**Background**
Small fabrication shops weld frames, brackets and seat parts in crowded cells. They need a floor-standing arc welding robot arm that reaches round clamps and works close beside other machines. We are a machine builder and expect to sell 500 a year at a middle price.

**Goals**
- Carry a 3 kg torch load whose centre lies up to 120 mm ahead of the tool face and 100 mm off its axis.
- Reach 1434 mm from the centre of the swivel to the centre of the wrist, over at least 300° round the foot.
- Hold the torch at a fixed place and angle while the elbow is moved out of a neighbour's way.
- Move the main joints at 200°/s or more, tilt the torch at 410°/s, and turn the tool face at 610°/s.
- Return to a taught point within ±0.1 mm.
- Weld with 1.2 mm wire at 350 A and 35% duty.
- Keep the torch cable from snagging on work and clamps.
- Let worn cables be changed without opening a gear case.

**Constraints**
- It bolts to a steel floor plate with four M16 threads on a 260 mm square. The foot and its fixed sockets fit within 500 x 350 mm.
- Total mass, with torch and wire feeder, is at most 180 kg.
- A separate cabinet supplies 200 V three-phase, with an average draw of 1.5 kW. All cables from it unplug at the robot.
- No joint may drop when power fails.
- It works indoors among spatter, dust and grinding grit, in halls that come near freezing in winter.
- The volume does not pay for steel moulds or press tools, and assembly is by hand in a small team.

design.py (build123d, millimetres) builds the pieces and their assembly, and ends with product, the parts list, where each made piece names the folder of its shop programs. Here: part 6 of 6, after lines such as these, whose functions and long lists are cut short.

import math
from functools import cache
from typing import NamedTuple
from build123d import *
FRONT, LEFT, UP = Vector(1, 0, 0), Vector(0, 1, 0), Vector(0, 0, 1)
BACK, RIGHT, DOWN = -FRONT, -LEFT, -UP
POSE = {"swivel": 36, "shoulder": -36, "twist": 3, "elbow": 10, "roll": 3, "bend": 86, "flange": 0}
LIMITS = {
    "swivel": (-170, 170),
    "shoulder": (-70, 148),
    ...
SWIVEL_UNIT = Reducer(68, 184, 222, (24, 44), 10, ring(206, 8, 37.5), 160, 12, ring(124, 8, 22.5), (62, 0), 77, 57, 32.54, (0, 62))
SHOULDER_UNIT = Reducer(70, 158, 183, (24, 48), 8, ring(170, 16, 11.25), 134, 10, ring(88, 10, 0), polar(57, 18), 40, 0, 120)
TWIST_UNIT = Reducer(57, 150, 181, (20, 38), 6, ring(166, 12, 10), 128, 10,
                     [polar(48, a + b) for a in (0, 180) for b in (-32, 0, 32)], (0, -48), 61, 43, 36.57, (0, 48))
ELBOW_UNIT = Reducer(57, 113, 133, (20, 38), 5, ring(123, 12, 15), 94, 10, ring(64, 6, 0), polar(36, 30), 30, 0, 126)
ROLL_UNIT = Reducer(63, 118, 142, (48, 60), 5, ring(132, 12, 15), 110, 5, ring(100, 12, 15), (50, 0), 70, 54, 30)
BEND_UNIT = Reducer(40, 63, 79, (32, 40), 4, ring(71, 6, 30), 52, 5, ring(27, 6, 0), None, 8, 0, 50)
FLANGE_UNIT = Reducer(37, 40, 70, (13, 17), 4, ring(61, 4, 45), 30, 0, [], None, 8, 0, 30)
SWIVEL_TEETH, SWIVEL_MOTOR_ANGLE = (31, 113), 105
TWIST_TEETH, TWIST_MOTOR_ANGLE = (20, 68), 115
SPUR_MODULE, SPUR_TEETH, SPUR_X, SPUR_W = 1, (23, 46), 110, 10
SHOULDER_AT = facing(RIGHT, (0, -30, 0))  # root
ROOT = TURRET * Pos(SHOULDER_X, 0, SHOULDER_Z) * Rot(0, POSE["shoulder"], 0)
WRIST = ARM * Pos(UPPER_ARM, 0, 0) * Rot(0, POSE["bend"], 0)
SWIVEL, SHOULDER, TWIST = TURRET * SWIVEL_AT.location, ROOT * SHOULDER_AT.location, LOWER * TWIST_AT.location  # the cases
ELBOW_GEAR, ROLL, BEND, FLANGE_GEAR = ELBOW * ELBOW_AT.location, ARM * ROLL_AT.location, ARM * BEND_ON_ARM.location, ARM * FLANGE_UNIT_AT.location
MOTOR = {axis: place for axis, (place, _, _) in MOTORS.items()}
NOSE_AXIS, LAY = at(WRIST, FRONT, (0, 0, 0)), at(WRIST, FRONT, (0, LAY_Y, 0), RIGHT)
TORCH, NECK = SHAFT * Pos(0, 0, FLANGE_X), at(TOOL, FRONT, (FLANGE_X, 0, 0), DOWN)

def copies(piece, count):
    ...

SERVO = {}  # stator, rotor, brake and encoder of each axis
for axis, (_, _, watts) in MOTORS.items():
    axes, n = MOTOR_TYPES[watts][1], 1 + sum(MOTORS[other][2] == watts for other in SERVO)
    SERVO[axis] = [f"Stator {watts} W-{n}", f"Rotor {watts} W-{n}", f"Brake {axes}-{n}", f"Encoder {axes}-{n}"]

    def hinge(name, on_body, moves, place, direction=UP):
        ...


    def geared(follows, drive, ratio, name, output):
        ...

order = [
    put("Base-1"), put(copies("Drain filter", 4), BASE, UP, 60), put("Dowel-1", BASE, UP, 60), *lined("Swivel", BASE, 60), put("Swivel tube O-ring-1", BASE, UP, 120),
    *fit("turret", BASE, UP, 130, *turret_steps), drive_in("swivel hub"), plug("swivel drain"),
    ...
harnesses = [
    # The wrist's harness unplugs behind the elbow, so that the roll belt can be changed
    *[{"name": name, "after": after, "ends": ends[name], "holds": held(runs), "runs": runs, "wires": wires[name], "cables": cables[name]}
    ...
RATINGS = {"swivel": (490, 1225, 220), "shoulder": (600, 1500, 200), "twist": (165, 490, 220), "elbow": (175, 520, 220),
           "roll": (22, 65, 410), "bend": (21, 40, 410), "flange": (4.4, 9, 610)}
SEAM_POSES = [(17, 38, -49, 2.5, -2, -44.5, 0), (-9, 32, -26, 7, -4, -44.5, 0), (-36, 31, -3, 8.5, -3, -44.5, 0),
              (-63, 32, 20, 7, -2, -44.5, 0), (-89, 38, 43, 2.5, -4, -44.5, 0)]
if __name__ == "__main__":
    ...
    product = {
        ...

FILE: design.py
        "joints": [
            hinge("swivel", "base", "turret", SWIVEL),
            hinge("shoulder", "turret", "root", ROOT * Pos(SHOULDER_AT.origin), LEFT),
            hinge("twist", "root", "head", TWIST),
            hinge("elbow", "head", "elbow", ELBOW_GEAR),
            hinge("roll", "elbow", "arm", ROLL),
            hinge("bend", "arm", "wrist", WRIST, LEFT),
            hinge("flange", "wrist", "tool", TORCH),
            hinge("union", "wrist", "union", TORCH) | {"range": [POSE["roll"] - limit for limit in LIMITS["roll"][::-1]]},
            hinge("swivel input", "turret", "swivel input", SWIVEL),
            hinge("swivel rotor", "turret", "swivel rotor", MOTOR["swivel"], DOWN),
            hinge("shoulder rotor", "turret", "shoulder rotor", MOTOR["shoulder"], DOWN),
            hinge("twist input", "head", "twist input", TWIST),
            hinge("twist rotor", "head", "twist rotor", MOTOR["twist"], DOWN),
            hinge("elbow rotor", "elbow", "elbow rotor", MOTOR["elbow"], DOWN),
            hinge("roll input", "elbow", "roll input", ROLL),
            hinge("roll rotor", "elbow", "roll rotor", MOTOR["roll"]),
            hinge("bend input", "arm", "bend input", BEND),
            hinge("bend rotor", "arm", "bend rotor", MOTOR["bend"]),
            hinge("lay shaft", "wrist", "lay shaft", LAY),
            hinge("mitre", "wrist", "mitre", FLANGE_GEAR),
            hinge("flange input", "arm", "flange input", FLANGE_GEAR),
            hinge("flange rotor", "arm", "flange rotor", MOTOR["flange"]),
        ],
        "couples": [
            geared("swivel input", "swivel", -SWIVEL_UNIT.ratio, "Swivel", "case"),
            {"follows": "swivel rotor", "drive": "swivel input", "ratio": -SWIVEL_TEETH[1] / SWIVEL_TEETH[0], "between": ["Swivel pinion-1", "Swivel wheel-1"]},
            geared("shoulder rotor", "shoulder", -SHOULDER_UNIT.ratio, "Shoulder", "case"),
            geared("twist input", "twist", -TWIST_UNIT.ratio, "Twist", "case"),
            {"follows": "twist rotor", "drive": "twist input", "ratio": -TWIST_TEETH[1] / TWIST_TEETH[0], "between": ["Twist pinion-1", "Twist wheel-1"]},
            geared("elbow rotor", "elbow", -ELBOW_UNIT.ratio, "Elbow", "case"),
            geared("roll input", "roll", -ROLL_UNIT.ratio, "Roll", "case"),
            {"follows": "roll rotor", "drive": "roll input", "between": ["Roll motor pulley-1", "Roll pulley-1"], "belt": "Roll belt-1"},
            geared("bend input", "bend", -BEND_UNIT.ratio, "Bend", "carrier"),
            {"follows": "bend rotor", "drive": "bend input", "between": ["Bend motor pulley-1", "Bend pulley-1"], "belt": "Bend belt-1"},
            {"follows": "lay shaft", "drive": "flange", "ratio": -SPUR_TEETH[1] / SPUR_TEETH[0], "between": ["Lay shaft-1", "Flange shaft-1"]},
            {"follows": "mitre", "drive": "lay shaft", "ratio": -1, "between": ["Mitre gear-1", "Mitre gear-2"]},
            # Bending the wrist turns this input too, and the controller makes up for it; a couple has one driver
            geared("flange input", "mitre", -FLANGE_UNIT.ratio, "Flange", "carrier"),
            {"follows": "flange rotor", "drive": "flange input", "between": ["Flange motor pulley-1", "Flange pulley-1"], "belt": "Flange belt-1"},
            # The torch cable, clamped in the feeder, holds the union's spindle back as the arm rolls round it
            {"follows": "union", "drive": "roll", "ratio": -1, "between": ["Union spindle-1", "Power pin-1"], "cable": True},
        ],
        "drives": [{"joint": axis, "by": SERVO[axis][:2], "rated": rated, "peak": peak, "speed": speed, "brake": True,
                    **({"with": "bend"} if axis == "flange" else {})}
                   for axis, (rated, peak, speed) in RATINGS.items()],
        "tools": [{"on": "Flange shaft-1", "at": TORCH.position, "payload_kg": 3}],
        "order": order,
        "harnesses": harnesses,
        "show": [
            {"move": dict(zip(POSE, SEAM_POSES[0])), "seconds": 1},
            *[{"move": dict(zip(POSE, pose)), "seconds": 0.8, "steady": True} for pose in SEAM_POSES[1:]],
            {"move": {"shoulder": 20, "elbow": -5, "roll": 70, "flange": 160}, "seconds": 1},
            {"move": dict.fromkeys(POSE, 0), "seconds": 1.3},
        ],
        "stands": False,
        "mounted": ["Base-1", *copies("Anchor bolt", 4)],
        "spec": {"grams": 155000, "volts": 200, "watts": 1500, "mates": [["Base-1", "holes 260"]]},  # 150 kg, and 5 kg of torch and feeder
    }
